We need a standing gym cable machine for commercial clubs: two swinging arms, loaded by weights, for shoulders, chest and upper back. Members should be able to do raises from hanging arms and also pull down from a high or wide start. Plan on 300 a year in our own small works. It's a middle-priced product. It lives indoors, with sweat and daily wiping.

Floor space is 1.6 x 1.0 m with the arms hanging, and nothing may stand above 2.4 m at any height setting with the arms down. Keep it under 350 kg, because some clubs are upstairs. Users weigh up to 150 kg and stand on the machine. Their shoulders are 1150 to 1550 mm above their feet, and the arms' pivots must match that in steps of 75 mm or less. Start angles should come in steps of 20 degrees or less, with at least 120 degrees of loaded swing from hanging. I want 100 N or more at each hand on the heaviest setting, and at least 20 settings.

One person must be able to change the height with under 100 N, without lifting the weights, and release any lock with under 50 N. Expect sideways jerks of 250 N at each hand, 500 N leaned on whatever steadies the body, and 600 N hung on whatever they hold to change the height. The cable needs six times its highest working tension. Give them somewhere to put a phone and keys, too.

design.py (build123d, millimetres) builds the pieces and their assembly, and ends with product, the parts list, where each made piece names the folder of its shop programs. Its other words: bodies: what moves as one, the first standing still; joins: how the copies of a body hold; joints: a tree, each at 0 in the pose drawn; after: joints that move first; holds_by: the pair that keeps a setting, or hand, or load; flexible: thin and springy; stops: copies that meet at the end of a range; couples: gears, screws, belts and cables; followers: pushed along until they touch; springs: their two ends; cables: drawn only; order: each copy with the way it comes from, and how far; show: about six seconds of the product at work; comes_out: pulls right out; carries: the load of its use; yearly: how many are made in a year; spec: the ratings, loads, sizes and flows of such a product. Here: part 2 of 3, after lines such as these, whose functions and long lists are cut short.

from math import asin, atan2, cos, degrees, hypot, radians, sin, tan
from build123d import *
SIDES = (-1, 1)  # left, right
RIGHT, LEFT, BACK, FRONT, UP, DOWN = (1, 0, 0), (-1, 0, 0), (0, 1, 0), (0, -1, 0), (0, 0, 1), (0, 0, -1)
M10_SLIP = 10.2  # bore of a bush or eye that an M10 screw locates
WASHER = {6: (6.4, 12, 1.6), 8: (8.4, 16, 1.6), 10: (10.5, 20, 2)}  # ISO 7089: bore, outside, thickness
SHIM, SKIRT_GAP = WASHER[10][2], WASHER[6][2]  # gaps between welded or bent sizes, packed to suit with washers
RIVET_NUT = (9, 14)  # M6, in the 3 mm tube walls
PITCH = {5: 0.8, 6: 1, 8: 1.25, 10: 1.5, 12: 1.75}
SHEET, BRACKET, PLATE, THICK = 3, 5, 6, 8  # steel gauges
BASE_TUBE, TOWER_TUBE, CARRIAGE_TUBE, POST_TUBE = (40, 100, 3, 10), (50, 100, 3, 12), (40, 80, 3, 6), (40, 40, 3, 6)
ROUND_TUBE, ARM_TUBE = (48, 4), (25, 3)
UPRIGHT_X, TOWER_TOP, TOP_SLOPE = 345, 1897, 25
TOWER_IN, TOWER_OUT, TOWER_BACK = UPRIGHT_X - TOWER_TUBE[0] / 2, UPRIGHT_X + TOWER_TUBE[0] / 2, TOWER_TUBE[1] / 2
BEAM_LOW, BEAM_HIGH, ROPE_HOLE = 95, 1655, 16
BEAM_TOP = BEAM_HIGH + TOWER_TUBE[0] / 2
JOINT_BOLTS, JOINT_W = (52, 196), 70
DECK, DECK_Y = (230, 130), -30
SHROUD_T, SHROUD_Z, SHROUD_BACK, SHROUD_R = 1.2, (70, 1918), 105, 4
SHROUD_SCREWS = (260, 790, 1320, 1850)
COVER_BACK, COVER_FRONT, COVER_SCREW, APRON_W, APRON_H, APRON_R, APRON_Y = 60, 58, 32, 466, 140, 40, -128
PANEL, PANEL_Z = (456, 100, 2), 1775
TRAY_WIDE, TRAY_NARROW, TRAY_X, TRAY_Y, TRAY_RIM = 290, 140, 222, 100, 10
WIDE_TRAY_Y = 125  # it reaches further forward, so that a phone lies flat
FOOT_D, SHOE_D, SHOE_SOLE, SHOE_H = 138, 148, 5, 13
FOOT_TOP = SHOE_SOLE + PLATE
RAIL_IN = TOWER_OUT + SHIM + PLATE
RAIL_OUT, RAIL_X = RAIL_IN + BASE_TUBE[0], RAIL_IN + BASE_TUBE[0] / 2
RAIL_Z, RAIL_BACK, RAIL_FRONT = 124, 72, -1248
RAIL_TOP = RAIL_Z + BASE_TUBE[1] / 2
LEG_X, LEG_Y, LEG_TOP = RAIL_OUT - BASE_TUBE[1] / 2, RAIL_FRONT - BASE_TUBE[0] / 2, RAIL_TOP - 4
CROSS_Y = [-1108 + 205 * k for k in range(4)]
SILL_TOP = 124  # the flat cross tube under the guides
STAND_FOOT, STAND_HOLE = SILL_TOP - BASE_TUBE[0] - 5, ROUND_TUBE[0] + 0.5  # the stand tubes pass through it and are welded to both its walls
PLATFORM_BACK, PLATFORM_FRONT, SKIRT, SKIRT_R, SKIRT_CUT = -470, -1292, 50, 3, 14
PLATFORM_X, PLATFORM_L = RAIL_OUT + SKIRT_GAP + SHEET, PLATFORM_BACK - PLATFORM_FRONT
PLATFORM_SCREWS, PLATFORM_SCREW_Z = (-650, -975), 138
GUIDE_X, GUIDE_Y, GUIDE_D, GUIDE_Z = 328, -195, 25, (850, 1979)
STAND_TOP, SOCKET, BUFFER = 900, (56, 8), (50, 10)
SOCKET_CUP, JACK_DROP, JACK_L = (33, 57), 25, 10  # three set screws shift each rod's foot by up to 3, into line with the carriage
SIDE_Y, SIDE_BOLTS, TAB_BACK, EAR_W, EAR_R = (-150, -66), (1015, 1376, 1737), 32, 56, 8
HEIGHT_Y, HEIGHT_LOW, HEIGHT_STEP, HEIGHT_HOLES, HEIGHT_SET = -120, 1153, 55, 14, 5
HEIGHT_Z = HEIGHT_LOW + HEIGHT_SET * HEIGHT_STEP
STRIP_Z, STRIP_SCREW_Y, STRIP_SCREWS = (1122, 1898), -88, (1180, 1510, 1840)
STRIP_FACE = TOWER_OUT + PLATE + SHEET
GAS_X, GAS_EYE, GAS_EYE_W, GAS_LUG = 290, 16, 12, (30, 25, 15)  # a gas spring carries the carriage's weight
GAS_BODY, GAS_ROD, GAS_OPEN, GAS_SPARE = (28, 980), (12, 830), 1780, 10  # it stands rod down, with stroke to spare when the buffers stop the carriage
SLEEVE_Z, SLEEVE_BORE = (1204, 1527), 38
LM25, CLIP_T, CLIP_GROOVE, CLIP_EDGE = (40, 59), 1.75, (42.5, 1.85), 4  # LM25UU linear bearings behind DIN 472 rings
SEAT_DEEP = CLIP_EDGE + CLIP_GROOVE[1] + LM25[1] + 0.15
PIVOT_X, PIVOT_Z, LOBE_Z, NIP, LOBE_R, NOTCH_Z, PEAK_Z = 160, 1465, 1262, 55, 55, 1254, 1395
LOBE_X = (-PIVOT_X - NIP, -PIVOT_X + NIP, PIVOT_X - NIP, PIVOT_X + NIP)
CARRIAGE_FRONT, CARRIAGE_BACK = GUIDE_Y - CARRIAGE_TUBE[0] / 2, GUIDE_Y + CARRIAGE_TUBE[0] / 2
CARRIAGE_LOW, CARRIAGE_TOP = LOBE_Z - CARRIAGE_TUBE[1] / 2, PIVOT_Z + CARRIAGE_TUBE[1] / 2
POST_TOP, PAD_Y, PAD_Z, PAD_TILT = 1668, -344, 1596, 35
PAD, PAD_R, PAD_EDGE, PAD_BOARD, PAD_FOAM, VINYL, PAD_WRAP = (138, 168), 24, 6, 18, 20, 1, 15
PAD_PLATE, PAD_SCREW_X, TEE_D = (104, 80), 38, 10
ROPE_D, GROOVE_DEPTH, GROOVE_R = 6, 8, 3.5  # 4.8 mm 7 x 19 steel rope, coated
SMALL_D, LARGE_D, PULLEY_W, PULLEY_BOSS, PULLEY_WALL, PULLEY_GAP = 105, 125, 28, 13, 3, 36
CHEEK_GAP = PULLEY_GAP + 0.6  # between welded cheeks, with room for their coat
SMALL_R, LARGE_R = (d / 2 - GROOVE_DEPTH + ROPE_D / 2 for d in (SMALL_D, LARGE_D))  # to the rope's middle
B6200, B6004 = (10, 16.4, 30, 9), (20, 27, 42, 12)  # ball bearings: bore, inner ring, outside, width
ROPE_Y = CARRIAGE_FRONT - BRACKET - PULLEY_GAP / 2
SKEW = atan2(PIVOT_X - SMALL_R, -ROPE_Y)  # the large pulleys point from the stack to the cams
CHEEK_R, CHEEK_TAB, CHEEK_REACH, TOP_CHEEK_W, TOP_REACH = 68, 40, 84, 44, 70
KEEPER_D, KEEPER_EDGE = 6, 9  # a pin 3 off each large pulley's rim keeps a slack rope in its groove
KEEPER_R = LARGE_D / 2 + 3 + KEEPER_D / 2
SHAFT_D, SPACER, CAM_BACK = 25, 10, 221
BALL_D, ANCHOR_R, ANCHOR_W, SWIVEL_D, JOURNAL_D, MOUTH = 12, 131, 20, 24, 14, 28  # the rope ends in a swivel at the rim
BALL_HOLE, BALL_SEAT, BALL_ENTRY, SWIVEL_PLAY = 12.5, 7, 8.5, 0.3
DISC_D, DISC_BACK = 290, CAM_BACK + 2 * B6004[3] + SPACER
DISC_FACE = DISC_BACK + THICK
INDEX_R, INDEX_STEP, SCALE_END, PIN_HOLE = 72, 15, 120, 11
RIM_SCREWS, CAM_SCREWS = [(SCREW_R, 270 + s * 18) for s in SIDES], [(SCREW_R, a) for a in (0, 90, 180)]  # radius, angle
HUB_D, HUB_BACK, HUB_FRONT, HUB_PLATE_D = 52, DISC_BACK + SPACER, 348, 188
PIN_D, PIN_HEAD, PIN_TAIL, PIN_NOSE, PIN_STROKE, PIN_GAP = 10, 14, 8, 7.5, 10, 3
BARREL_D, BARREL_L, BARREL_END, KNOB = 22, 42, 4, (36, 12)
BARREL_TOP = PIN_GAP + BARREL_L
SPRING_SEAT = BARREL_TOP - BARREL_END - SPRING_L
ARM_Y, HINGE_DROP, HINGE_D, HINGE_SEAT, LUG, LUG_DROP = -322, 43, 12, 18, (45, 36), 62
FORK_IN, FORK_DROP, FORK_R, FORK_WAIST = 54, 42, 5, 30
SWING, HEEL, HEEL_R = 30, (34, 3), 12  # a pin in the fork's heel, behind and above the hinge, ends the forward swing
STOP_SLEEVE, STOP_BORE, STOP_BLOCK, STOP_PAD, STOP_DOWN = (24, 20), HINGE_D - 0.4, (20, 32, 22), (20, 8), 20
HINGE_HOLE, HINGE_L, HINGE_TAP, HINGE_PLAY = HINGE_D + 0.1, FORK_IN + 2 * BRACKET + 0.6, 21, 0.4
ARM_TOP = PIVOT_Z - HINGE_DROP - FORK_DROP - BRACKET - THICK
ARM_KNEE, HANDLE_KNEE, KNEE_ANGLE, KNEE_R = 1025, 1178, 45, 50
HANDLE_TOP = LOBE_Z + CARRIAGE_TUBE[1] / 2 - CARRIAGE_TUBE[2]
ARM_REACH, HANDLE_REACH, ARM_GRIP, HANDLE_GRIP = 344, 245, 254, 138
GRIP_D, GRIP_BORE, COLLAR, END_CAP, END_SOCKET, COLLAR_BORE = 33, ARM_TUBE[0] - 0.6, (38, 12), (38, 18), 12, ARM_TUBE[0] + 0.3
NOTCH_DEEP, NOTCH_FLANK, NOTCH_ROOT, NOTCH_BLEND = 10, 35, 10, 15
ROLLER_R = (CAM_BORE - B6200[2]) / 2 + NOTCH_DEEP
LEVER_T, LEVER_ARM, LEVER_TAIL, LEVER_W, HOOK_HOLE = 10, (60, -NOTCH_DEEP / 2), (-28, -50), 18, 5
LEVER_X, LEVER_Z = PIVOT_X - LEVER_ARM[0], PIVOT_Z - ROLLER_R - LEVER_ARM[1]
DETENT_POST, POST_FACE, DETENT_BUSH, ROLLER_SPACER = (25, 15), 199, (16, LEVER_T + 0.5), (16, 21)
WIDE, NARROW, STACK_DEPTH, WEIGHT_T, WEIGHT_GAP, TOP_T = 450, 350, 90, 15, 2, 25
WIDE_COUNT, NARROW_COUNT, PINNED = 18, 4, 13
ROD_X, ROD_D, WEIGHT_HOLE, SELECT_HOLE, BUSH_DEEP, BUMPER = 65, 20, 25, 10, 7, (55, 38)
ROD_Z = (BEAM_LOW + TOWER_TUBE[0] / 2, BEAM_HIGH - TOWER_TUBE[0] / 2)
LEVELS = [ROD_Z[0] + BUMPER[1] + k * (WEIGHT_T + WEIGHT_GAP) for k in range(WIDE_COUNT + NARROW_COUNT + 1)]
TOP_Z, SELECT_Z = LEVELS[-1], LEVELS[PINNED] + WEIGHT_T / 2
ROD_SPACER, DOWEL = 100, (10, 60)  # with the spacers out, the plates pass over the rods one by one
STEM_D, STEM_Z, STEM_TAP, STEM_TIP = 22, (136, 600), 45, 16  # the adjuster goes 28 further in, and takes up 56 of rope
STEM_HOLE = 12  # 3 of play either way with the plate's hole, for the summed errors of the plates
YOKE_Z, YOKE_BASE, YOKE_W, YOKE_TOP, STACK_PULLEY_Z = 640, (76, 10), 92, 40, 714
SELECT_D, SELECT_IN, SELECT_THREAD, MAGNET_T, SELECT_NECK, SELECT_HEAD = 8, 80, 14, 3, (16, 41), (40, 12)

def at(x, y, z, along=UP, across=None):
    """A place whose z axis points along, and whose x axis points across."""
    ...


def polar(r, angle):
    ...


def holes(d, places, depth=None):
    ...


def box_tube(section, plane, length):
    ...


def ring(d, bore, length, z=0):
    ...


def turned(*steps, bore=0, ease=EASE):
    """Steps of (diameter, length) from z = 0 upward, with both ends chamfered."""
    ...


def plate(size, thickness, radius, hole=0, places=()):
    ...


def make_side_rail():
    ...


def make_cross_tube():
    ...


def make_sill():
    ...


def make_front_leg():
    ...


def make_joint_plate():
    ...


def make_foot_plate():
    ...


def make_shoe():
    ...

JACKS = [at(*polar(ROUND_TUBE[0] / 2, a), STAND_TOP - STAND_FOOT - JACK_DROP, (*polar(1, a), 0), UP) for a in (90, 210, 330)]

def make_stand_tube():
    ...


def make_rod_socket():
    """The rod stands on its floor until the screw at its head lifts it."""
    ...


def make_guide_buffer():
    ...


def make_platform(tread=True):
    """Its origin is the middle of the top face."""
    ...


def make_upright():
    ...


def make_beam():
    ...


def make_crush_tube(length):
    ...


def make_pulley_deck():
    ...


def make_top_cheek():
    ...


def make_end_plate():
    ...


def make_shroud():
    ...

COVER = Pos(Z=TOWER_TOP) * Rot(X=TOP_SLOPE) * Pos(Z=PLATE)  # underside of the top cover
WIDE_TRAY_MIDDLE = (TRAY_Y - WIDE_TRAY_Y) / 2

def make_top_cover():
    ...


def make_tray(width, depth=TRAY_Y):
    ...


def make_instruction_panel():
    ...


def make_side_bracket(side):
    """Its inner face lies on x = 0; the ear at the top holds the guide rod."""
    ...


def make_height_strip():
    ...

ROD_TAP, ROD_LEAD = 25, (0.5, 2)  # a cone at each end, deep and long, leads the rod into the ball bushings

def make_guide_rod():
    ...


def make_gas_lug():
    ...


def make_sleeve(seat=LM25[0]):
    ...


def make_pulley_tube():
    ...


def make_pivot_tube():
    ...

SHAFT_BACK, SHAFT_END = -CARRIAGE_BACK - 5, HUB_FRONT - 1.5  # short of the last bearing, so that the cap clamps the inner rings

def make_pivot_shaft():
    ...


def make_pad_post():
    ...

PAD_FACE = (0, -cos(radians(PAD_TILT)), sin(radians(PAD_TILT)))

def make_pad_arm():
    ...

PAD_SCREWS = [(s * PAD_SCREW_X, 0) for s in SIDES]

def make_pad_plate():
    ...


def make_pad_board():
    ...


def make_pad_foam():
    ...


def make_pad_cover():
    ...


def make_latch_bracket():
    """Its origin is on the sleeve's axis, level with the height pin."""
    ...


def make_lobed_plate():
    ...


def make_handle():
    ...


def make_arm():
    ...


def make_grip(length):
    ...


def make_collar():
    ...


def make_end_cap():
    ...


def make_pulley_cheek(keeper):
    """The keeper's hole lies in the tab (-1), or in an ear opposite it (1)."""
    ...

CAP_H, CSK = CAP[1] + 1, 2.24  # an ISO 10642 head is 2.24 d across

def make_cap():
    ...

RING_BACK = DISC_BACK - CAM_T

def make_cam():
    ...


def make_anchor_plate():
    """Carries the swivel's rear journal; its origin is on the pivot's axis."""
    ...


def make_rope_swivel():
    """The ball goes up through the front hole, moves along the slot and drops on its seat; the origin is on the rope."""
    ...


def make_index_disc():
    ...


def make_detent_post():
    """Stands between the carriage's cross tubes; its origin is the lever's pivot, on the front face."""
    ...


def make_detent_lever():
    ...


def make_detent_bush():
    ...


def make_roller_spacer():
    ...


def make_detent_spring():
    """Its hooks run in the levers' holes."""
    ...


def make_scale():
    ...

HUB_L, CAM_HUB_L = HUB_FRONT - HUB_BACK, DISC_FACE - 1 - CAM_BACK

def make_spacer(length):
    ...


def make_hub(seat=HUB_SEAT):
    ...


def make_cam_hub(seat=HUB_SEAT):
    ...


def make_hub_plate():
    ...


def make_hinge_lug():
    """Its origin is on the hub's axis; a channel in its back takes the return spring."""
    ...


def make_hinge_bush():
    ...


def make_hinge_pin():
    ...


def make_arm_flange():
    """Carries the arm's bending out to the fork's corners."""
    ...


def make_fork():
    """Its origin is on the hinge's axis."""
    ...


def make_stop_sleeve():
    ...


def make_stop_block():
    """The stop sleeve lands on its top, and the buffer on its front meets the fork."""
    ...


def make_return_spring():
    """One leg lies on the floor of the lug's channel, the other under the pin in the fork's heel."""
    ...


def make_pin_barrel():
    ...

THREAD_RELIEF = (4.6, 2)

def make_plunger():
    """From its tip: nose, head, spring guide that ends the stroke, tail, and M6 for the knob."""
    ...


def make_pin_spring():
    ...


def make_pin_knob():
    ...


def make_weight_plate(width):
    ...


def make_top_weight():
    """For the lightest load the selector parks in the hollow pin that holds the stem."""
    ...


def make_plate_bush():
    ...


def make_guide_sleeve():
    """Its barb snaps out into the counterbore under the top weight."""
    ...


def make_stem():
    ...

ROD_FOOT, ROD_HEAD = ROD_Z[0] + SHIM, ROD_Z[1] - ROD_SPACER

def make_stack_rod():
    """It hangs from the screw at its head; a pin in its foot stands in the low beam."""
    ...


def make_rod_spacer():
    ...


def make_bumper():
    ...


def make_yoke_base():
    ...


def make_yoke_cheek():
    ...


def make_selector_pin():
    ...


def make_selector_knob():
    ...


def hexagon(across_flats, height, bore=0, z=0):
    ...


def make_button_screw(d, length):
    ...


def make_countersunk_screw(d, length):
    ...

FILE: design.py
def make_socket_screw(d, length):
    return ring(1.6 * d, 0, d) + ring(d, 0, -length) - hexagon(0.8 * d, d, z=0.45 * d)


def make_lock_nut():
    return hexagon(16, 8.4, 10) + ring(15, 10, 3, 8.4)


def make_tube_plug(section):
    w, h, wall, r = section
    return plate((w, h), 4, r) + Pos(Z=-15) * box_tube((w - 2 * wall, h - 2 * wall, 2, r - wall), Plane.XY, 15)

def washer(d):
    return ring(WASHER[d][1], WASHER[d][0], WASHER[d][2])


def gas_spring_half(d, length, bore=0):
    """Runs up from the middle of its eye."""
    with BuildPart() as p:
        Cylinder(9, GAS_EYE_W, rotation=(90, 0, 0))
        Box(10, 10, GAS_EYE, align=(Align.CENTER, Align.CENTER, Align.MIN))
        add(ring(d, 0, length, GAS_EYE))
        holes(M10_SLIP, [at(0, 0, 0, FRONT)])
        if bore:
            holes(bore, [(0, 0, GAS_EYE + length)], length - 10)
    return p.part


def make_pulley(d):
    """Sheave with its bearing's outer ring and seals: boss, web, and a rim with a flared groove."""
    r, w, t, half = d / 2, PULLEY_W / 2, PULLEY_WALL, PULLEY_BOSS / 2
    root, bore, seat, side = r - GROOVE_DEPTH, B6200[1] / 2 + 0.05, B6200[2] / 2, B6200[3] / 2 - 0.1
    with BuildPart() as p:
        with BuildSketch(Plane.XZ):
            with BuildLine():
                Polyline((root + 1, 2.5), (r, w - t), (r, w), (r - 2, w), (root - t, t), (seat + t, t), (seat + t, half), (seat, half), (seat, side), (bore, side), (bore, 0), (root, 0))
                RadiusArc((root, 0), (root + 1, 2.5), GROOVE_R)
            make_face()
            mirror(about=Plane.XZ)
        revolve(axis=Axis.Z)
    return p.part


def make_pulley_hub():
    """The bearing's inner ring between its two spacers."""
    spacer = (2 * B6200[0], (PULLEY_GAP - B6200[3]) / 2)
    return turned(spacer, (B6200[1], B6200[3]), spacer, bore=B6200[0]).moved(Pos(Z=-PULLEY_GAP / 2))


def make_circlip():
    return ring(CLIP_GROOVE[0], LM25[0] - 5, CLIP_T) - Pos(X=LM25[0] / 2) * Box(LM25[0] / 2, 12, 4 * CLIP_T)


def make_rope_bush():
    """Its flange lies on z = 0, and its barb catches under the beam's upper wall; the rope's ball passes through."""
    r, bore, grip = ROPE_HOLE / 2 - 0.05, (BALL_D + 1) / 2, -TOWER_TUBE[2] - 0.2
    with BuildPart() as p:
        with BuildSketch(Plane.XZ):
            Polygon((bore, 1.5), (bore, grip - 2), (r - 0.3, grip - 2), (r + 0.4, grip), (r, grip), (r, 0), (r + 1, 0), (r + 1, 1.5), align=None)
        revolve(axis=Axis.Z)
        Box(1, ROPE_HOLE, 30, align=(Align.CENTER, Align.MIN, Align.CENTER), mode=Mode.SUBTRACT)
    return p.part


def bearing_rings(size):
    bore, inner, outside, width = size
    return ring(inner, bore, width), ring(outside, inner + 0.1, width)


def thread(male, d, start, end):
    return [{"male": male, "d": d, "pitch": PITCH[d], "from": [0, 0, start], "to": [0, 0, end]}]


# ---- Places

def skewed(side, along, z):
    """A pulley's place on the line from the stack pulley's rim to a cam."""
    way = (side * sin(SKEW), -cos(SKEW), 0)
    return at(side * SMALL_R + along * way[0], along * way[1], z, (-cos(SKEW), -side * sin(SKEW), 0), way)


LOW_ALONG = -ROPE_Y / cos(SKEW) - LARGE_R
BASE_PULLEY, CARRIAGE_PULLEY = skewed(-1, LOW_ALONG, SILL_TOP + CHEEK_REACH), skewed(1, LOW_ALONG, CARRIAGE_LOW - CHEEK_REACH)
TOP_PULLEYS = [skewed(s, LARGE_R, BEAM_TOP + PLATE + TOP_REACH) for s in SIDES]
GUIDE_PULLEYS, STACK_PULLEY = [at(x, ROPE_Y, LOBE_Z, FRONT) for x in LOBE_X], at(0, 0, STACK_PULLEY_Z, FRONT)
PULLEYS = [*GUIDE_PULLEYS, STACK_PULLEY, BASE_PULLEY, CARRIAGE_PULLEY, *TOP_PULLEYS]
PIVOTS = [at(s * PIVOT_X, 0, PIVOT_Z, FRONT) for s in SIDES]
PULL_PINS = [*[p * Pos(0, INDEX_R, DISC_FACE) for p in PIVOTS], at(-STRIP_FACE, HEIGHT_Y, HEIGHT_Z, LEFT)]
HINGES = [Pos(s * PIVOT_X, ARM_Y, PIVOT_Z - HINGE_DROP) for s in SIDES]
GRIP_WAY = (0, *polar(1, 270 - KNEE_ANGLE))
TUBE_ENDS = [at(x, y, z, GRIP_WAY, RIGHT) * Pos(Z=reach - END_SOCKET) * Rot(Z=-90) for x, y, z, reach in
             ((-PIVOT_X, ARM_Y, ARM_KNEE, ARM_REACH), (PIVOT_X, ARM_Y, ARM_KNEE, ARM_REACH), (0, GUIDE_Y, HANDLE_KNEE, HANDLE_REACH))]
COLLARS = [end * Pos(Z=-grip - COLLAR[1]) for end, grip in zip(TUBE_ENDS, (ARM_GRIP, ARM_GRIP, HANDLE_GRIP))]
FEET = [Pos(s * x, y) for x, y in ((LEG_X, LEG_Y), (UPRIGHT_X, 0)) for s in SIDES]
PAD_BACK = at(0, PAD_Y, PAD_Z, PAD_FACE) * Pos(Z=BRACKET)
SELECTOR = at(0, -STACK_DEPTH / 2, SELECT_Z, FRONT)
CHEEK_FACE = CHEEK_GAP / 2 + BRACKET
CHEEKS = [Pos(Z=-CHEEK_FACE), Pos(Z=CHEEK_GAP / 2)]
PIVOT_BEARINGS = [p * Pos(Z=z) for p in PIVOTS for z in (CAM_BACK, DISC_BACK - B6004[3], HUB_BACK, HUB_FRONT - B6004[3])]
BOLTED = [(s, z) for heights in (JOINT_BOLTS, SIDE_BOLTS) for s in SIDES for z in heights]
TOWER_HOLES = [at(s * UPRIGHT_X, 0, z, RIGHT) for s, z in BOLTED] + [Pos(s * ROD_X, 0, z) for z in (BEAM_LOW, BEAM_HIGH) for s in SIDES]
SLEEVE_ENDS = [at(s * GUIDE_X, GUIDE_Y, z, way) for z, way in zip(SLEEVE_Z, (UP, DOWN)) for s in SIDES]
KEEPERS = [p * Pos(0, side * KEEPER_R) for p, side in zip(PULLEYS[5:], (-1, -1, 1, 1))]
HEIGHT_RANGE = [STAND_TOP + SOCKET[1] + BUFFER[1] - SLEEVE_Z[0], GUIDE_Z[1] - SLEEVE_Z[1] - BUFFER[1]]
GAS_Y, GAS_FOOT = CARRIAGE_BACK + GAS_LUG[2] + GAS_EYE_W / 2, SILL_TOP + GAS_LUG[1] / 2
GAS_HEAD = GAS_FOOT + GAS_OPEN - GAS_SPARE - HEIGHT_RANGE[1]
GAS_LUGS = [at(GAS_X, CARRIAGE_BACK, z, BACK) for z in (GAS_FOOT, GAS_HEAD)]
RAIL_NUTS = [at(s * RAIL_OUT, y, PLATFORM_SCREW_Z, (s, 0, 0)) for s in SIDES for y in PLATFORM_SCREWS]
TOWER_NUTS = [at(s * UPRIGHT_X, TOWER_BACK, z, BACK) for s in SIDES for z in SHROUD_SCREWS]
FORK_PINS = HINGES + [h * Pos(0, *HEEL) for h in HINGES]
PIN_ENDS = [pin * at(s * HINGE_L / 2, 0, 0, (s, 0, 0)) for pin in FORK_PINS for s in SIDES]
STOP_TOP = (Rot(X=-SWING) * Pos(0, *HEEL)).position.Z - STOP_SLEEVE[0] / 2 - HINGE_DROP
STOPS = [p * Pos(0, STOP_TOP - STOP_DOWN, DISC_FACE + PIN_GAP + THICK) for p in PIVOTS]
ANCHORS = [p * Pos(0, -ANCHOR_R, -ROPE_Y) for p in PIVOTS]

BALL_DROP = BALL_SEAT - ((BALL_D / 2) ** 2 - GROOVE_R ** 2) ** 0.5
RIM_SEATS = [p * Pos(*polar(*s), DISC_FACE) for p in PIVOTS for s in RIM_SCREWS]
CAM_SCREW_SEATS = [p * at(*polar(*s), RING_BACK, DOWN) for p in PIVOTS for s in CAM_SCREWS]

DETENTS = [at(s * LEVER_X, -POST_FACE, LEVER_Z, FRONT) for s in SIDES]
LEVERS = [at(s * LEVER_X, -POST_FACE - DETENT_BUSH[1] / 2, LEVER_Z, (0, -s, 0), (s, 0, 0)) for s in SIDES]
ROLLER_FEET = [p * Pos(0, -ROLLER_R, POST_FACE + (DETENT_BUSH[1] + LEVER_T) / 2) for p in PIVOTS]
ROLLERS = [foot * Pos(Z=ROLLER_SPACER[1]) for foot in ROLLER_FEET]
HOOKS = [(lever * Pos(*LEVER_TAIL)).position for lever in LEVERS]
STANDS = [Pos(s * GUIDE_X, GUIDE_Y, STAND_FOOT) for s in SIDES]
WASHER_SEATS = [*[Pos(s * GUIDE_X, GUIDE_Y, GUIDE_Z[1] + PLATE) for s in SIDES], *[d * Pos(Z=DETENT_BUSH[1]) for d in DETENTS]]
FLIP = Rot(X=180)


def copies(piece, places):
    return [place * piece for place in places]


if __name__ == "__main__":
    roller_inner, roller_outer = bearing_rings(B6200)
    pivot_inner, pivot_outer = bearing_rings(B6004)
    assembly = Compound(children=[
        *copies(make_side_rail(), [Pos(s * RAIL_X, 0, RAIL_Z) for s in SIDES]),  # Side rail
        *copies(make_cross_tube(), [Pos(0, y, RAIL_Z) for y in CROSS_Y]),  # Cross tube
        Pos(0, GUIDE_Y, SILL_TOP - BASE_TUBE[0] / 2) * make_sill(),  # Sill-1
        *copies(make_front_leg(), [foot * Pos(Z=FOOT_TOP) * Rot(Z=90) for foot in FEET[:2]]),  # Front leg
        *copies(make_joint_plate(), [at(s * (TOWER_OUT + SHIM), 0, RAIL_Z, (s, 0, 0)) for s in SIDES]),  # Joint plate
        *copies(make_foot_plate(), [foot * Pos(Z=SHOE_SOLE) for foot in FEET]),  # Foot plate
        *copies(make_shoe(), FEET),  # Shoe
        *copies(make_tube_plug(BASE_TUBE), [at(s * RAIL_X, RAIL_BACK, RAIL_Z, BACK) for s in SIDES]),  # Rail plug
        *copies(make_stand_tube(), STANDS),  # Stand tube
        *copies(make_rod_socket(), [at(s * GUIDE_X, GUIDE_Y, STAND_TOP + SOCKET[1], DOWN) for s in SIDES]),  # Rod socket
        *copies(make_guide_buffer(), [Pos(s * GUIDE_X, GUIDE_Y, z) for z in (STAND_TOP + SOCKET[1], SLEEVE_Z[1]) for s in SIDES]),  # Guide buffer
        Pos(0, PLATFORM_BACK - PLATFORM_L / 2, RAIL_TOP + SHEET) * make_platform(),  # Platform-1
        *copies(make_upright(), [Pos(X=s * UPRIGHT_X) for s in SIDES]),  # Upright
        *copies(make_beam(), [Pos(Z=BEAM_LOW), Pos(Z=BEAM_HIGH)]),  # Beam
        *copies(make_crush_tube(TOWER_TUBE[0]), TOWER_HOLES),  # Crush tube
        Pos(0, DECK_Y, BEAM_TOP) * make_pulley_deck(),  # Pulley deck-1
        *copies(make_top_cheek(), [p * c for p in TOP_PULLEYS for c in CHEEKS]),  # Top cheek
        *copies(make_end_plate(), [COVER * Pos(s * UPRIGHT_X, 0, -PLATE) for s in SIDES]),  # End plate
        Pos() * make_shroud(),  # Shroud-1
        COVER * make_top_cover(),  # Top cover-1
        COVER * Pos(0, WIDE_TRAY_MIDDLE, SHEET) * make_tray(TRAY_WIDE, WIDE_TRAY_Y),  # Wide tray-1
        *copies(make_tray(TRAY_NARROW), [COVER * Pos(s * TRAY_X, 0, SHEET) for s in SIDES]),  # Narrow tray
        at(0, APRON_Y, PANEL_Z, FRONT) * make_instruction_panel(),  # Instruction panel-1
        Pos(X=-TOWER_OUT) * make_side_bracket(-1),  # Left bracket-1
        Pos(X=TOWER_OUT) * make_side_bracket(1),  # Right bracket-1
        at(-STRIP_FACE, 0, 0, RIGHT) * make_height_strip(),  # Height strip-1
        *copies(make_guide_rod(), [Pos(s * GUIDE_X, GUIDE_Y, GUIDE_Z[0]) for s in SIDES]),  # Guide rod
        *copies(make_gas_lug(), GAS_LUGS),  # Gas lug
        at(GAS_X, GAS_Y, GAS_HEAD, DOWN) * gas_spring_half(*GAS_BODY, GAS_ROD[0] + 0.2),  # Gas spring body-1
        Pos(GAS_X, GAS_Y, GAS_FOOT) * gas_spring_half(*GAS_ROD),  # Gas spring rod-1
        *copies(make_sleeve(), [Pos(s * GUIDE_X, GUIDE_Y, SLEEVE_Z[0]) for s in SIDES]),  # Sleeve
        *copies(ring(LM25[0], GUIDE_D + 0.06, LM25[1]), [end * Pos(Z=SEAT_DEEP - LM25[1]) for end in SLEEVE_ENDS]),  # Linear bearing
        *copies(make_circlip(), [end * Pos(Z=CLIP_EDGE) for end in SLEEVE_ENDS]),  # Circlip
        Pos(0, GUIDE_Y, LOBE_Z) * make_pulley_tube(),  # Pulley tube-1
        *copies(make_crush_tube(CARRIAGE_TUBE[0]), [at(x, GUIDE_Y, LOBE_Z, FRONT) for x in LOBE_X]),  # Short crush tube
        Pos(0, GUIDE_Y, PIVOT_Z) * make_pivot_tube(),  # Pivot tube-1
        *copies(make_pivot_shaft(), [p * Pos(Z=SHAFT_BACK) for p in PIVOTS]),  # Pivot shaft
        Pos(0, GUIDE_Y, CARRIAGE_TOP) * make_pad_post(),  # Pad post-1
        Pos(0, GUIDE_Y, POST_TOP) * make_tube_plug(POST_TUBE),  # Post plug-1
        Pos(0, CARRIAGE_FRONT, PAD_Z) * make_pad_arm(),  # Pad arm-1
        PAD_BACK * Pos(Z=-BRACKET) * make_pad_plate(),  # Pad plate-1
        PAD_BACK * make_pad_board(),  # Pad board-1
        PAD_BACK * Pos(Z=PAD_BOARD) * make_pad_foam(),  # Pad foam-1
        PAD_BACK * make_pad_cover(),  # Pad cover-1
        *copies(ring(22, 8, 1.3) + ring(TEE_D, 8, 11, -11), [PAD_BACK * Pos(x, y, PAD_BOARD) for x, y in PAD_SCREWS]),  # Tee nut
        Pos(-GUIDE_X, GUIDE_Y, HEIGHT_Z) * make_latch_bracket(),  # Latch bracket-1
        *copies(make_lobed_plate(), [at(0, y, LOBE_Z, FRONT) for y in (CARRIAGE_FRONT, ROPE_Y - PULLEY_GAP / 2)]),  # Lobed plate
        Pos(0, GUIDE_Y, HANDLE_TOP) * make_handle(),  # Handle-1
        *copies(make_arm(), [Pos(s * PIVOT_X, ARM_Y, ARM_TOP) for s in SIDES]),  # Arm
        *copies(make_grip(ARM_GRIP), [c * Pos(Z=COLLAR[1]) for c in COLLARS[:2]]),  # Arm grip
        COLLARS[2] * Pos(Z=COLLAR[1]) * make_grip(HANDLE_GRIP),  # Handle grip-1
        *copies(make_collar(), COLLARS),  # Collar
        *copies(make_end_cap(), TUBE_ENDS),  # End cap
        *copies(make_pulley(SMALL_D), PULLEYS[:5]),  # Small pulley
        *copies(make_pulley(LARGE_D), PULLEYS[5:]),  # Large pulley
        *copies(make_pulley_hub(), PULLEYS[:5]),  # Small pulley hub
        *copies(make_pulley_hub(), PULLEYS[5:]),  # Large pulley hub
        *copies(make_pulley_cheek(-1), [BASE_PULLEY * c for c in CHEEKS]),  # Base cheek
        *copies(make_pulley_cheek(1), [CARRIAGE_PULLEY * Rot(Z=180) * c for c in CHEEKS]),  # Carriage cheek
        *copies(ring(KEEPER_D, 3.6, 45, -22.5), KEEPERS),  # Keeper pin
        *copies(make_rope_bush(), [Pos(s * SMALL_R, 0, BEAM_TOP) for s in SIDES]),  # Rope bush
        *copies(make_cap(), [*[p * Pos(Z=HUB_FRONT) for p in PIVOTS], *[p * Pos(Z=CHEEK_FACE) for p in PULLEYS[5:7]]]),  # Cap
        *copies(make_cam(), [p * Pos(Z=RING_BACK) for p in PIVOTS]),  # Cam
        *copies(make_cam_hub(), [p * Pos(Z=CAM_BACK) for p in PIVOTS]),  # Cam hub
        *copies(make_anchor_plate(), [p * Pos(Z=RING_BACK - PLATE) for p in PIVOTS]),  # Anchor plate
        *copies(make_rope_swivel(), ANCHORS),  # Rope swivel
        *copies(Sphere(BALL_D / 2), [a * Pos(Y=-BALL_DROP) for a in ANCHORS]),  # Rope ball
        *copies(make_detent_post(), DETENTS),  # Detent post
        *copies(make_detent_bush(), DETENTS),  # Detent bush
        *copies(make_detent_lever(), LEVERS),  # Detent lever
        *copies(make_roller_spacer(), ROLLER_FEET),  # Roller spacer
        *copies(roller_inner, ROLLERS),  # Roller inner ring
        *copies(roller_outer, ROLLERS),  # Roller outer ring
        at(*HOOKS[0], RIGHT) * make_detent_spring(),  # Detent spring-1
        *copies(make_index_disc(), [p * Pos(Z=DISC_BACK) for p in PIVOTS]),  # Index disc
        *copies(make_scale(), [p * Pos(Z=DISC_FACE) for p in PIVOTS]),  # Scale
        *copies(pivot_inner, PIVOT_BEARINGS),  # Pivot inner ring
        *copies(pivot_outer, PIVOT_BEARINGS),  # Pivot outer ring
        *copies(make_spacer(SPACER), [p * Pos(Z=z) for p in PIVOTS for z in (CAM_BACK + B6004[3], DISC_BACK)]),  # Short spacer
        *copies(make_spacer(HUB_L - 2 * B6004[3]), [p * Pos(Z=HUB_BACK + B6004[3]) for p in PIVOTS]),  # Long spacer
        *copies(make_hub(), [p * Pos(Z=HUB_BACK) for p in PIVOTS]),  # Hub
        *copies(make_hub_plate(), [p * Pos(Z=DISC_FACE + PIN_GAP) for p in PIVOTS]),  # Hub plate
        *copies(make_hinge_lug(), [p * Pos(Z=-ARM_Y) for p in PIVOTS]),  # Hinge lug
        *copies(make_hinge_bush(), [h * at(s * (FORK_IN / 2 - HINGE_PLAY), 0, 0, (-s, 0, 0)) for h in HINGES for s in SIDES]),  # Hinge bush
        *copies(make_hinge_pin(), [pin * at(-HINGE_L / 2, 0, 0, RIGHT) for pin in FORK_PINS]),  # Hinge pin
        *copies(make_fork(), HINGES),  # Fork
        *copies(make_arm_flange(), [Pos(s * PIVOT_X, ARM_Y, ARM_TOP) for s in SIDES]),  # Arm flange
        *copies(make_return_spring(), HINGES),  # Return spring
        *copies(make_stop_sleeve(), [pin * at(0, 0, 0, RIGHT) for pin in FORK_PINS[2:]]),  # Stop sleeve
        *copies(make_stop_block(), STOPS),  # Stop block
        *copies(ring(STOP_PAD[0], 0, STOP_PAD[1]) + ring(6, 0, -10), [stop * Pos(Z=STOP_BLOCK[2]) for stop in STOPS]),  # Arm buffer
        *copies(make_pin_barrel(), [p * Pos(Z=PIN_GAP) for p in PULL_PINS]),  # Pin barrel
        *copies(make_plunger(), [p * Pos(Z=-PIN_NOSE) for p in PULL_PINS]),  # Plunger
        *copies(make_pin_spring(), [p * Pos(Z=SPRING_SEAT) for p in PULL_PINS]),  # Pin spring
        *copies(make_pin_knob(), [p * Pos(Z=BARREL_TOP) for p in PULL_PINS]),  # Pin knob
        *copies(make_weight_plate(WIDE), [Pos(Z=z) for z in LEVELS[:WIDE_COUNT]]),  # Wide weight
        *copies(make_weight_plate(NARROW), [Pos(Z=z) for z in LEVELS[WIDE_COUNT:-1]]),  # Narrow weight
        Pos(Z=TOP_Z) * make_top_weight(),  # Top weight-1
        *copies(make_plate_bush(), [Pos(s * ROD_X, 0, z + WEIGHT_T) for z in LEVELS[:-1] for s in SIDES]),  # Plate bush
        *copies(make_guide_sleeve(), [Pos(s * ROD_X, 0, TOP_Z) for s in SIDES]),  # Guide sleeve
        Pos(Z=STEM_Z[0]) * make_stem(),  # Stem-1

        at(0, -STACK_DEPTH / 2, TOP_Z + TOP_T / 2, BACK) * ring(STEM_HOLE, SELECT_HOLE, SELECT_IN),  # Spring pin-1
        *copies(make_stack_rod(), [Pos(s * ROD_X, 0, ROD_FOOT) for s in SIDES]),  # Stack rod

        *copies(ring(DOWEL[0], 6, DOWEL[1]), [at(s * ROD_X, 0, ROD_FOOT + ROD_TAP, DOWN) for s in SIDES]),  # Rod pin
        *copies(make_rod_spacer(), [Pos(s * ROD_X, 0, ROD_HEAD) for s in SIDES]),  # Rod spacer
        *copies(make_bumper(), [Pos(s * ROD_X, 0, ROD_Z[0]) for s in SIDES]),  # Bumper
        Pos(Z=YOKE_Z) * make_yoke_base(),  # Yoke base-1
        *copies(make_yoke_cheek(), [STACK_PULLEY * c for c in CHEEKS]),  # Yoke cheek
        Pos(Z=YOKE_Z + YOKE_BASE[1]) * (hexagon(18, 7.5) + ring(12, 0, -65)),  # Adjuster bolt-1
        *copies(hexagon(18, 6, 12), [at(0, 0, YOKE_Z, DOWN), Pos(Z=STEM_Z[1])]),  # Adjuster nut
        SELECTOR * Pos(Z=-SELECT_IN) * make_selector_pin(),  # Selector pin-1
        SELECTOR * ring(SELECT_NECK[0], SELECT_D + 0.2, MAGNET_T),  # Selector magnet-1
        SELECTOR * Pos(Z=MAGNET_T) * make_selector_knob(),  # Selector knob-1
        *copies(make_button_screw(10, 75), [at(s * RAIL_IN, 0, z, (s, 0, 0)) for s, z in BOLTED[:4]]),  # Joint bolt
        *copies(make_button_screw(10, 70), [at(s * (TOWER_OUT + PLATE), 0, z, (s, 0, 0)) for s, z in BOLTED[4:]]),  # Frame bolt
        *copies(make_lock_nut(), [at(s * TOWER_IN, 0, z, (-s, 0, 0)) for s, z in BOLTED]),  # Frame nut
        *copies(washer(10), [at(s * TOWER_OUT, 0, z, (s, 0, 0)) for s, z in BOLTED[:4]]),  # Shim washer
        *copies(washer(10), WASHER_SEATS),  # Plain washer
        *copies(make_button_screw(10, 25), [lug * Pos(Z=GAS_LUG[2] + GAS_EYE_W) for lug in GAS_LUGS]),  # Gas screw
        *copies(make_socket_screw(10, 170), [Pos(s * ROD_X, 0, BEAM_TOP) for s in SIDES]),  # Rod screw
        *copies(make_button_screw(10, 25), [seat * Pos(Z=WASHER[10][2]) for seat in WASHER_SEATS[:2]]),  # Guide screw
        *copies(make_button_screw(10, 25), [seat * Pos(Z=WASHER[10][2]) for seat in WASHER_SEATS[2:]]),  # Lever screw
        *copies(make_socket_screw(10, 40), [roller * Pos(Z=B6200[3]) for roller in ROLLERS]),  # Roller screw
        *copies(ring(6, 0, -JACK_L), [stand * jack * Pos(Z=JACK_L + (SOCKET_CUP[0] - ROUND_TUBE[0]) / 2) for stand in STANDS for jack in JACKS]),  # Jack screw
        *copies(make_button_screw(10, 100), [p * Pos(Z=PULLEY_GAP / 2 + BRACKET) for p in GUIDE_PULLEYS]),  # Lobe bolt
        *copies(make_button_screw(10, 60), [p * Pos(Z=CHEEK_FACE) for p in (STACK_PULLEY, *TOP_PULLEYS)]),  # Pulley bolt
        *copies(make_countersunk_screw(10, 70), [p * Pos(Z=CHEEK_FACE + CAP_H) for p in PULLEYS[5:7]]),  # Cap bolt
        *copies(make_lock_nut(), [*[at(x, CARRIAGE_BACK, LOBE_Z, BACK) for x in LOBE_X], *[p * Pos(Z=-CHEEK_FACE) * FLIP for p in PULLEYS[4:]]]),  # Pulley nut
        *copies(make_countersunk_screw(10, 30), [p * Pos(Z=HUB_FRONT + CAP_H) for p in PIVOTS]),  # Cap screw
        *copies(make_button_screw(8, 45), [seat * Pos(Z=WASHER[8][2]) for seat in RIM_SEATS]),  # Rim screw
        *copies(make_button_screw(8, 35), [seat * Pos(Z=WASHER[8][2]) for seat in CAM_SCREW_SEATS]),  # Cam screw
        *copies(washer(8), RIM_SEATS),  # Rim washer
        *copies(washer(8), CAM_SCREW_SEATS),  # Cam washer
        *copies(make_button_screw(8, 20), [end * Pos(Z=WASHER[8][2]) for end in PIN_ENDS]),  # Hinge screw
        *copies(washer(8), PIN_ENDS),  # Hinge washer
        *copies(make_button_screw(8, 20), [PAD_BACK * at(x, y, -BRACKET, DOWN) for x, y in PAD_SCREWS]),  # Pad screw
        *copies(ring(RIVET_NUT[0], 6, -RIVET_NUT[1]), RAIL_NUTS + TOWER_NUTS),  # Rivet nut
        *copies(washer(6), RAIL_NUTS),  # Skirt washer
        *copies(make_button_screw(6, 20), [nut * Pos(Z=SKIRT_GAP + SHEET) for nut in RAIL_NUTS]),  # Platform screw
        *copies(make_button_screw(6, 16), [nut * Pos(Z=SHROUD_T) for nut in TOWER_NUTS]),  # Shroud screw
        *copies(make_button_screw(6, 10), [COVER * Pos(s * UPRIGHT_X, t * COVER_SCREW, SHEET) for s in SIDES for t in SIDES]),  # Cover screw
        *copies(make_button_screw(6, 10), [at(-STRIP_FACE, STRIP_SCREW_Y, z, LEFT) for z in STRIP_SCREWS]),  # Strip screw
        *copies(ring(5, 0, 6, -6), [p * at(ARM_TUBE[0] / 2 + 6, 0, COLLAR[1] / 2, RIGHT) for p in COLLARS + TUBE_ENDS]),  # Set screw
    ])


# ---- The product

def n(name, *numbers):
    return [f"{name}-{k}" for k in numbers or (1,)]


def upto(name, last, first=1):
    return n(name, *range(first, last + 1))


def made(material, finish, *names, **more):
    return {name: {"folder": name.lower().replace(" ", "_"), "material": material, "finish": finish, **more} for name in names}


def join(kind, firsts, seconds):
    """Pairs the two lists off; the shorter one is spread over the longer."""
    count = max(len(firsts), len(seconds))
    return [[firsts[k * len(firsts) // count], seconds[k * len(seconds) // count], kind] for k in range(count)]


def put(names, way, travel, **more):
    return {"put": names, "from": list(way), "travel": travel, **more}


def both(names, travel):
    """Two copies that come from the left and from the right."""
    half = len(names) // 2
    return [put(names[:half], LEFT, travel), put(names[half:], RIGHT, travel)]


def lowered(names, z):
    """Comes in from behind, over the heads of the stack rods, and is let down on them to z."""
    return {"put": names, "path": [[0, 0, ROD_HEAD + BUSH_DEEP + 1 - z], [0, 130, 0]]}


def spot(place, *local):
    return list((place * Pos(*local or (0, 0, 0))).position)


def axis(place, sign=1):
    return list(sign * place.z_axis.direction)


def wrap(body, place, radius, start, over):
    """The rope's half turn round a pulley, from the side start, over its top (1) or under it (-1)."""
    across = list(-start * place.x_axis.direction)
    return [[body, spot(place, start * radius, 0, 0), [0, 0, over]], [body, spot(place, 0, over * radius, 0), across], [body, spot(place, -start * radius, 0, 0), [0, 0, -over]]]


def pull_pin_steps(k, way):
    back = [-v for v in way]
    return [put(n("Pin spring", k), back, 60), put(n("Plunger", k), back, 70), put(n("Pin knob", k), way, 20)]


def grip_steps(k, grip):
    screws = axis(COLLARS[k - 1] * Rot(Y=90))
    return [put(n("Collar", k), GRIP_WAY, 300), put(grip, GRIP_WAY, 300), put(n("End cap", k), GRIP_WAY, 30), put(n("Set screw", k, k + 3), screws, 15)]


def pulley_step(k, way, travel):
    return put([SHEAVES[k - 1], SHEAVE_HUBS[k - 1]], way, travel)


def bolt_steps(k, bolt):
    out, back = axis(PULLEYS[k - 1]), axis(PULLEYS[k - 1], -1)
    return [put(bolt, out, 75), put(n("Pulley nut", k), back, 20)] + [put(n("Keeper pin", k - 5), out, 50)] * (k > 5)


def detent_steps(k):
    steps = [{"put": n("Detent lever", k)}, put(n("Roller spacer", k), FRONT, 10), put(n("Roller inner ring", k) + n("Roller outer ring", k), FRONT, 10), put(n("Roller screw", k), FRONT, 45)]
    return [{"group": f"detent {k}", "steps": steps}, put([f"@detent {k}"], FRONT, 60),
            put(n("Detent bush", k), FRONT, 15), put(n("Plain washer", k + 2), FRONT, 10), put(n("Lever screw", k), FRONT, 30)]


def pivot_steps(k):
    def bearing(j, way):
        return put(n("Pivot inner ring", 4 * k - 4 + j) + n("Pivot outer ring", 4 * k - 4 + j), way, 25)
    pair, three = (2 * k - 1, 2 * k), (3 * k - 2, 3 * k - 1, 3 * k)
    return [
        {"group": f"cam {k}", "steps": [
            {"put": n("Index disc", k)}, put(n("Cam hub", k), BACK, 20), bearing(1, BACK), put(n("Short spacer", pair[0]), FRONT, 35), bearing(2, FRONT),
            put(n("Cam", k), BACK, 40), put(n("Cam washer", *three), BACK, 10), put(n("Cam screw", *three), BACK, 40), put(n("Scale", k), FRONT, 10)]},
        {"group": f"arm {k}", "steps": [{"put": n("Arm", k)}, put(n("Arm flange", k), UP, 20), put(n("Fork", k), UP, 20), *grip_steps(k, n("Arm grip", k))]},
        {"group": f"hub {k}", "steps": [
            {"put": n("Hub", k)}, put(n("Hub plate", k), BACK, 20), put(n("Stop block", k), FRONT, 20), put(n("Hinge lug", k), DOWN, 30), put(n("Pin barrel", k), FRONT, 20),
            bearing(3, BACK), put(n("Long spacer", k), FRONT, 80), bearing(4, FRONT), *pull_pin_steps(k, FRONT), put(n("Arm buffer", k), FRONT, 15),
            *both(n("Hinge bush", *pair), 25), put(n("Return spring", k), DOWN, 75), put(n("Stop sleeve", k), RIGHT, 60),
            put([f"@arm {k}"], DOWN, 75), put(n("Hinge pin", k, k + 2), LEFT, 70),
            *[step for j in (0, 4) for piece in ("Hinge washer", "Hinge screw") for step in both(n(piece, pair[0] + j, pair[1] + j), 25)]]},
        put([f"@cam {k}"], FRONT, 140), put(n("Short spacer", pair[1]), FRONT, 100), put([f"@hub {k}"], FRONT, 100), put(n("Cap", k), FRONT, 20), put(n("Cap screw", k), FRONT, 35),
        {"group": f"anchor {k}", "steps": [{"put": n("Rope swivel", k)}, put(n("Rope ball", k), UP, 25)]}, put([f"@anchor {k}"], BACK, 90),
        put(n("Anchor plate", k), BACK, 60), put(n("Rim washer", *pair), FRONT, 10), put(n("Rim screw", *pair), FRONT, 50)]


STEEL, BLACK, RUBBER, PLASTIC = "mild steel S235", "#38393b paint", "black rubber", "black plastic"
FREE_CUTTING, ALUMINIUM, ACETAL = "free-cutting steel 11SMnPb30", "aluminium 6061-T6", "acetal (POM)"
SHEAVES, SHEAVE_HUBS = (upto(f"Small {name}", 5) + upto(f"Large {name}", 4) for name in ("pulley", "pulley hub"))
WEIGHTS = upto("Wide weight", WIDE_COUNT) + upto("Narrow weight", NARROW_COUNT) + n("Top weight")
BUSHES = upto("Plate bush", 2 * len(WEIGHTS) - 2)
HANDS = {1: "left", 2: "right"}
CARRIERS = ["carriage"] * 4 + ["stack", "frame", "carriage", "frame", "frame"]
LIFT = 1.9  # mm of stack for a degree of both arms, as the mean of 172 in 90: the lever is 50 at 10 degrees, 100 at 20 and 130 from 40
RAISE, INWARD = 190, -14
LEVER_SWING = 2 * degrees(atan2(NOTCH_DEEP / 2, LEVER_ARM[0]))
PIN_CARRIERS = {1: ("left pin", "left hub"), 2: ("right pin", "right hub"), 3: ("height pin", "carriage")}
SLOPE_UP, CROSS_TUBES = axis(COVER), upto("Cross tube", len(CROSS_Y)) + n("Sill")
GAS_SPRING = f"gas spring 12/28 with bushed eyes 10, stroke 750, {GAS_OPEN} between the eyes, 400 N rising to 490 N"


def axle(k):
    return [SHEAVE_HUBS[k - 1], *n("Pulley nut", k)]


def raised(angle):
    """Both arms at an angle, with the swivels and pulleys that the rope turns."""
    turning = ((1, SMALL_R), (4, -SMALL_R), (6, LARGE_R), (7, LARGE_R), (8, -LARGE_R), (9, -LARGE_R))
    return {"left raise": angle, **{f"{hand} swivel": min(angle, 83) for hand in HANDS.values()}, **{f"pulley {k}": degrees(angle * LIFT / r) for k, r in turning}}


product = {
    "name": "Standing multi-flight machine",
    "yearly": 300,
    "pieces": {
        **made(STEEL, BLACK, "Side rail", "Cross tube", "Sill", "Front leg", "Joint plate", "Foot plate", "Stand tube", "Rod socket", "Upright", "Beam", "Pulley deck",
               "Top cheek", "End plate", "Top cover", "Left bracket", "Right bracket", "Sleeve", "Pulley tube", "Pivot tube", "Pad post", "Pad arm", "Pad plate",
               "Latch bracket", "Lobed plate", "Base cheek", "Carriage cheek", "Index disc", "Hub", "Hub plate", "Hinge lug", "Fork", "Arm flange", "Pin barrel",
               "Gas lug", "Yoke base", "Yoke cheek", "Crush tube", "Short crush tube", "Cam hub", "Anchor plate", "Stop block", "Detent post", "Detent lever", "Rod spacer"),
        **made(STEEL, "#4a4b4d paint", "Platform", "Wide weight", "Narrow weight", "Top weight"),
        **made("steel DC01", BLACK, "Shroud"),
        **made("structural steel S355", BLACK, "Handle", "Arm"),
        **made("alloy steel 42CrMo4", BLACK, "Pivot shaft"),
        **made("stainless steel 304", "stainless steel", "Height strip"),
        **made("hardened shaft steel", "chrome", "Guide rod"),
        **made("steel C45", "chrome", "Stack rod"),
        **made("steel C45", "zinc steel", "Stem"),
        **made("steel C45", "zinc steel", "Plunger", threads=thread(True, 6, PIN_NOSE + BARREL_TOP + KNOB[1], PIN_NOSE + BARREL_TOP + THREAD_RELIEF[1])),
        **made("steel C45", "zinc steel", "Selector pin", threads=thread(True, SELECT_D, SELECT_IN + MAGNET_T + SELECT_THREAD, SELECT_IN + MAGNET_T)),
        **made(FREE_CUTTING, "zinc steel", "Roller spacer", "Short spacer", "Long spacer", "Hinge pin"),
        **made("spring steel", "steel", "Pin spring", "Detent spring"),
        **made("spring steel", "blackened steel", "Return spring"),
        **made(ALUMINIUM, "aluminium", "Collar", "End cap", "Cap"),
        **made(ALUMINIUM, "aluminium", "Pin knob", threads=thread(False, 6, 0, KNOB[1])),
        **made(ALUMINIUM, "#3f6fe0 paint", "Selector knob", threads=thread(False, SELECT_D, 0, SELECT_THREAD + 3)),
        **made("aluminium 5052-H32", "aluminium", "Scale"),
        **made("PA6", PLASTIC, "Cam", "Plate bush"),
        **made(ACETAL, PLASTIC, "Guide sleeve"),
        **made("phosphor bronze", "bronze", "Hinge bush", "Detent bush", "Rope swivel"),
        **made("TPU", PLASTIC, "Stop sleeve"),
        **made("ABS", PLASTIC, "Wide tray", "Narrow tray"),
        **made("acrylic", "white plastic", "Instruction panel"),
        **made("rubber EPDM", RUBBER, "Shoe", "Guide buffer", "Bumper", "Arm grip", "Handle grip"),
        **made("plywood", "plywood", "Pad board"),
        **made("foam", "grey foam", "Pad foam"),
        **made("leather", "#28282a plastic", "Pad cover"),
        **{name: {"bought": size, "finish": "blackened steel"} for name, size in {
            "Joint bolt": "ISO7380 M10x75", "Gas screw": "ISO7380 M10x25", "Shim washer": "ISO7089 M10", "Hinge washer": "ISO7089 M8", "Skirt washer": "ISO7089 M6",
            "Frame bolt": "ISO7380 M10x70", "Rod screw": "ISO4762 M10x170", "Guide screw": "ISO7380 M10x25", "Lobe bolt": "ISO7380 M10x100",
            "Pulley bolt": "ISO7380 M10x60", "Rim screw": "ISO7380 M8x45", "Cam screw": "ISO7380 M8x35", "Hinge screw": "ISO7380 M8x20",
            "Pad screw": "ISO7380 M8x20", "Platform screw": "ISO7380 M6x20", "Shroud screw": "ISO7380 M6x16", "Cover screw": "ISO7380 M6x10",
            "Frame nut": "ISO7040 M10", "Pulley nut": "ISO7040 M10", "Adjuster bolt": "ISO4017 M12x65", "Adjuster nut": "ISO4035 M12",
            "Plain washer": "ISO7089 M10", "Rim washer": "ISO7089 M8", "Cam washer": "ISO7089 M8", "Lever screw": "ISO7380 M10x25", "Roller screw": "ISO4762 M10x40",
            "Jack screw": "ISO4026 M6x10"}.items()},
        **{name: {"bought": size, "finish": "nickel"} for name, size in {
            "Cap bolt": "ISO10642 M10x70", "Cap screw": "ISO10642 M10x30", "Strip screw": "ISO7380 M6x10", "Set screw": "ISO4026 M5x6"}.items()},
        **{name: {"bought": size} for name, size in {
            "Roller inner ring": "BEARING 6200", "Roller outer ring": "BEARING 6200", "Pivot inner ring": "BEARING 6004", "Pivot outer ring": "BEARING 6004"}.items()},
        **{f"{size} {name}": {"bought": f"nylon gym rope pulley {d} x {PULLEY_W} on a sealed 6200 bearing, hub {PULLEY_GAP} long, bore 10", "material": material, "finish": finish}
           for size, d in (("Small", SMALL_D), ("Large", LARGE_D)) for name, material, finish in (("pulley", "PA6", PLASTIC), ("pulley hub", STEEL, "zinc steel"))},
        "Rail plug": {"bought": "ribbed tube plug 100 x 40", "material": "HDPE", "finish": PLASTIC},  # drawn without ribs
        "Post plug": {"bought": "ribbed tube plug 40 x 40", "material": "HDPE", "finish": PLASTIC},  # drawn without ribs
        "Rivet nut": {"bought": "knurled thin-head rivet nut M6", "material": STEEL, "finish": "zinc steel", "threads": thread(False, 6, 0, -RIVET_NUT[1])},
        "Tee nut": {"bought": "four-prong tee nut M8 x 11", "material": STEEL, "finish": "zinc steel", "threads": thread(False, 8, 1.3, -11)},  # drawn without prongs
        "Gas spring body": {"bought": GAS_SPRING, "material": STEEL, "finish": BLACK, "grams": 1300},
        "Gas spring rod": {"bought": GAS_SPRING, "material": "steel C45", "finish": "blackened steel", "grams": 700},
        "Linear bearing": {"bought": "linear ball bearing LM25UU", "material": "bearing steel 100Cr6", "finish": "steel", "grams": 220},  # drawn as one ring
        "Circlip": {"bought": "internal circlip DIN 472 40 x 1.75", "material": "spring steel", "finish": "blackened steel", "flexible": True},
        "Arm buffer": {"bought": "rubber buffer 20 x 8 with stud M6 x 10", "material": "rubber", "finish": RUBBER, "threads": thread(True, 6, 0, -10)},
        "Rope ball": {"bought": "swaged ball end 12 for 4.8 mm rope", "material": "stainless steel 304", "finish": "steel"},  # fast on the rope, drawn apart from it
        "Rope bush": {"bought": "split nylon snap bush 16 x 13", "material": "PA6", "finish": PLASTIC},
        "Spring pin": {"bought": "light slotted spring pin ISO 13337 12 x 80", "material": "spring steel", "finish": "blackened steel"},
        "Rod pin": {"bought": "slotted spring pin ISO 8752 10 x 60", "material": "spring steel", "finish": "blackened steel"},
        "Keeper pin": {"bought": "slotted spring pin ISO 8752 6 x 45", "material": "spring steel", "finish": "blackened steel"},
        "Selector magnet": {"bought": "ring magnet 16 x 8.2 x 3", "material": "steel", "finish": "nickel"},
    },
    "bodies": {
        "frame": n("Side rail", 1, 2),
        "carriage": [
            *upto("Sleeve", 2), *upto("Linear bearing", 4), *upto("Circlip", 4), "Pulley tube-1", "Pivot tube-1", *upto("Pivot shaft", 2), "Pad post-1", "Post plug-1", "Pad arm-1", "Pad plate-1",
            "Pad board-1", "Pad foam-1", "Pad cover-1", *upto("Tee nut", 2), *upto("Pad screw", 2), "Latch bracket-1", "Pin barrel-3", "Pin spring-3", *upto("Lobed plate", 2),
            *upto("Lobe bolt", 4), *upto("Short crush tube", 4), "Handle-1", "Handle grip-1", "Collar-3", "End cap-3", *n("Set screw", 3, 6),
            *upto("Carriage cheek", 2), "Keeper pin-2", *n("Cap", 1, 2, 4), "Cap bolt-2",
            *upto("Cap screw", 2), *upto("Pivot inner ring", 8), *upto("Short spacer", 4), *upto("Long spacer", 2), "Gas lug-2", "Gas screw-2", "Gas spring body-1",
            *n("Guide buffer", 3, 4), *upto("Detent post", 2), *upto("Detent bush", 2), *n("Plain washer", 3, 4), *upto("Lever screw", 2), "Detent spring-1",
            *[copy for k in (1, 2, 3, 4, 7) for copy in axle(k)]],
        **{f"{hand} cam": [*n("Cam", k), *n("Cam hub", k), *n("Index disc", k), *n("Scale", k), *n("Anchor plate", k), *n("Rim screw", 2 * k - 1, 2 * k), *n("Rim washer", 2 * k - 1, 2 * k),
                           *upto("Cam screw", 3 * k, 3 * k - 2), *upto("Cam washer", 3 * k, 3 * k - 2), *n("Pivot outer ring", 4 * k - 3, 4 * k - 2)] for k, hand in HANDS.items()},

        **{f"{hand} swivel": n("Rope swivel", k) + n("Rope ball", k) for k, hand in HANDS.items()},
        **{f"{hand} detent": n("Detent lever", k) + n("Roller spacer", k) + n("Roller inner ring", k) + n("Roller screw", k) for k, hand in HANDS.items()},
        **{f"{hand} roller": n("Roller outer ring", k) for k, hand in HANDS.items()},
        **{f"{hand} hub": [*n("Hub", k), *n("Hub plate", k), *n("Hinge lug", k), *n("Hinge bush", 2 * k - 1, 2 * k), *n("Arm buffer", k), *n("Pin barrel", k), *n("Pin spring", k),
                           *n("Stop block", k), *n("Return spring", k), *n("Pivot outer ring", 4 * k - 1, 4 * k)] for k, hand in HANDS.items()},

        **{f"{hand} arm": [*n("Arm", k), *n("Fork", k), *n("Hinge pin", k, k + 2), *n("Stop sleeve", k), *n("Arm grip", k), *n("Collar", k), *n("End cap", k), *n("Arm flange", k),
                           *[copy for j in (2 * k, 2 * k + 4) for piece in ("Hinge screw", "Hinge washer") for copy in n(piece, j - 1, j)], *n("Set screw", k, k + 3)] for k, hand in HANDS.items()},
        **{pin: n("Plunger", k) + n("Pin knob", k) for k, (pin, _) in PIN_CARRIERS.items()},
        # the pinned plate and all above it; the pin fits any other plate as well
        "stack": [*WEIGHTS[PINNED:], *BUSHES[2 * PINNED:], *upto("Guide sleeve", 2), "Stem-1", "Spring pin-1", "Yoke base-1", *upto("Yoke cheek", 2), "Adjuster bolt-1",
                  *upto("Adjuster nut", 2), "Pulley bolt-1", *axle(5)],
        "selector": ["Selector pin-1", "Selector magnet-1", "Selector knob-1"],
        **{f"pulley {k}": [sheave] for k, sheave in enumerate(SHEAVES, 1)},
    },
    "joins": [  # MIG welds, ground flush at the crush tubes; screws and knobs without a lock nut also get thread-locker
        *[pair for rail in upto("Side rail", 2) for pair in join("weld", [rail], CROSS_TUBES)],
        *join("weld", upto("Side rail", 2), upto("Front leg", 2)), *join("weld", upto("Side rail", 2), upto("Joint plate", 2)),
        *join("weld", upto("Front leg", 2) + upto("Upright", 2), upto("Foot plate", 4)), *join("glue", upto("Shoe", 4), upto("Foot plate", 4)),
        *join("weld", n("Sill"), upto("Stand tube", 2) + upto("Base cheek", 2) + n("Gas lug")), *join("press", upto("Rod pin", 2), upto("Stack rod", 2)),
        *join("press", upto("Rail plug", 2), upto("Side rail", 2)), *join("rests", upto("Guide buffer", 4), upto("Rod socket", 2) + upto("Sleeve", 2)),
        *[pair for upright in upto("Upright", 2) for pair in join("weld", [upright], upto("Beam", 2))], *join("weld", upto("Upright", 2), upto("End plate", 2)),
        *join("weld", upto("Crush tube", 4), upto("Upright", 2)), *join("weld", upto("Crush tube", 10, 5), upto("Upright", 2)), *join("weld", upto("Crush tube", 14, 11), upto("Beam", 2)),
        *join("press", upto("Rivet nut", 4), upto("Side rail", 2)), *join("press", upto("Rivet nut", 12, 5), upto("Upright", 2)),  # they bulge behind the wall
        *join("press", upto("Keeper pin", 4), ["Base cheek-1", "Carriage cheek-1", *n("Top cheek", 1, 3)]), *join("snap", upto("Rope bush", 2), n("Beam", 2)),
        *join("press", upto("Keeper pin", 4), ["Base cheek-2", "Carriage cheek-2", *n("Top cheek", 2, 4)]),
        *join("weld", upto("Short crush tube", 4), n("Pulley tube")), *join("weld", n("Pulley deck"), n("Beam", 2) + upto("Top cheek", 4)),
        *join("glue", n("Top cover"), n("Wide tray") + upto("Narrow tray", 2) + n("Instruction panel")),
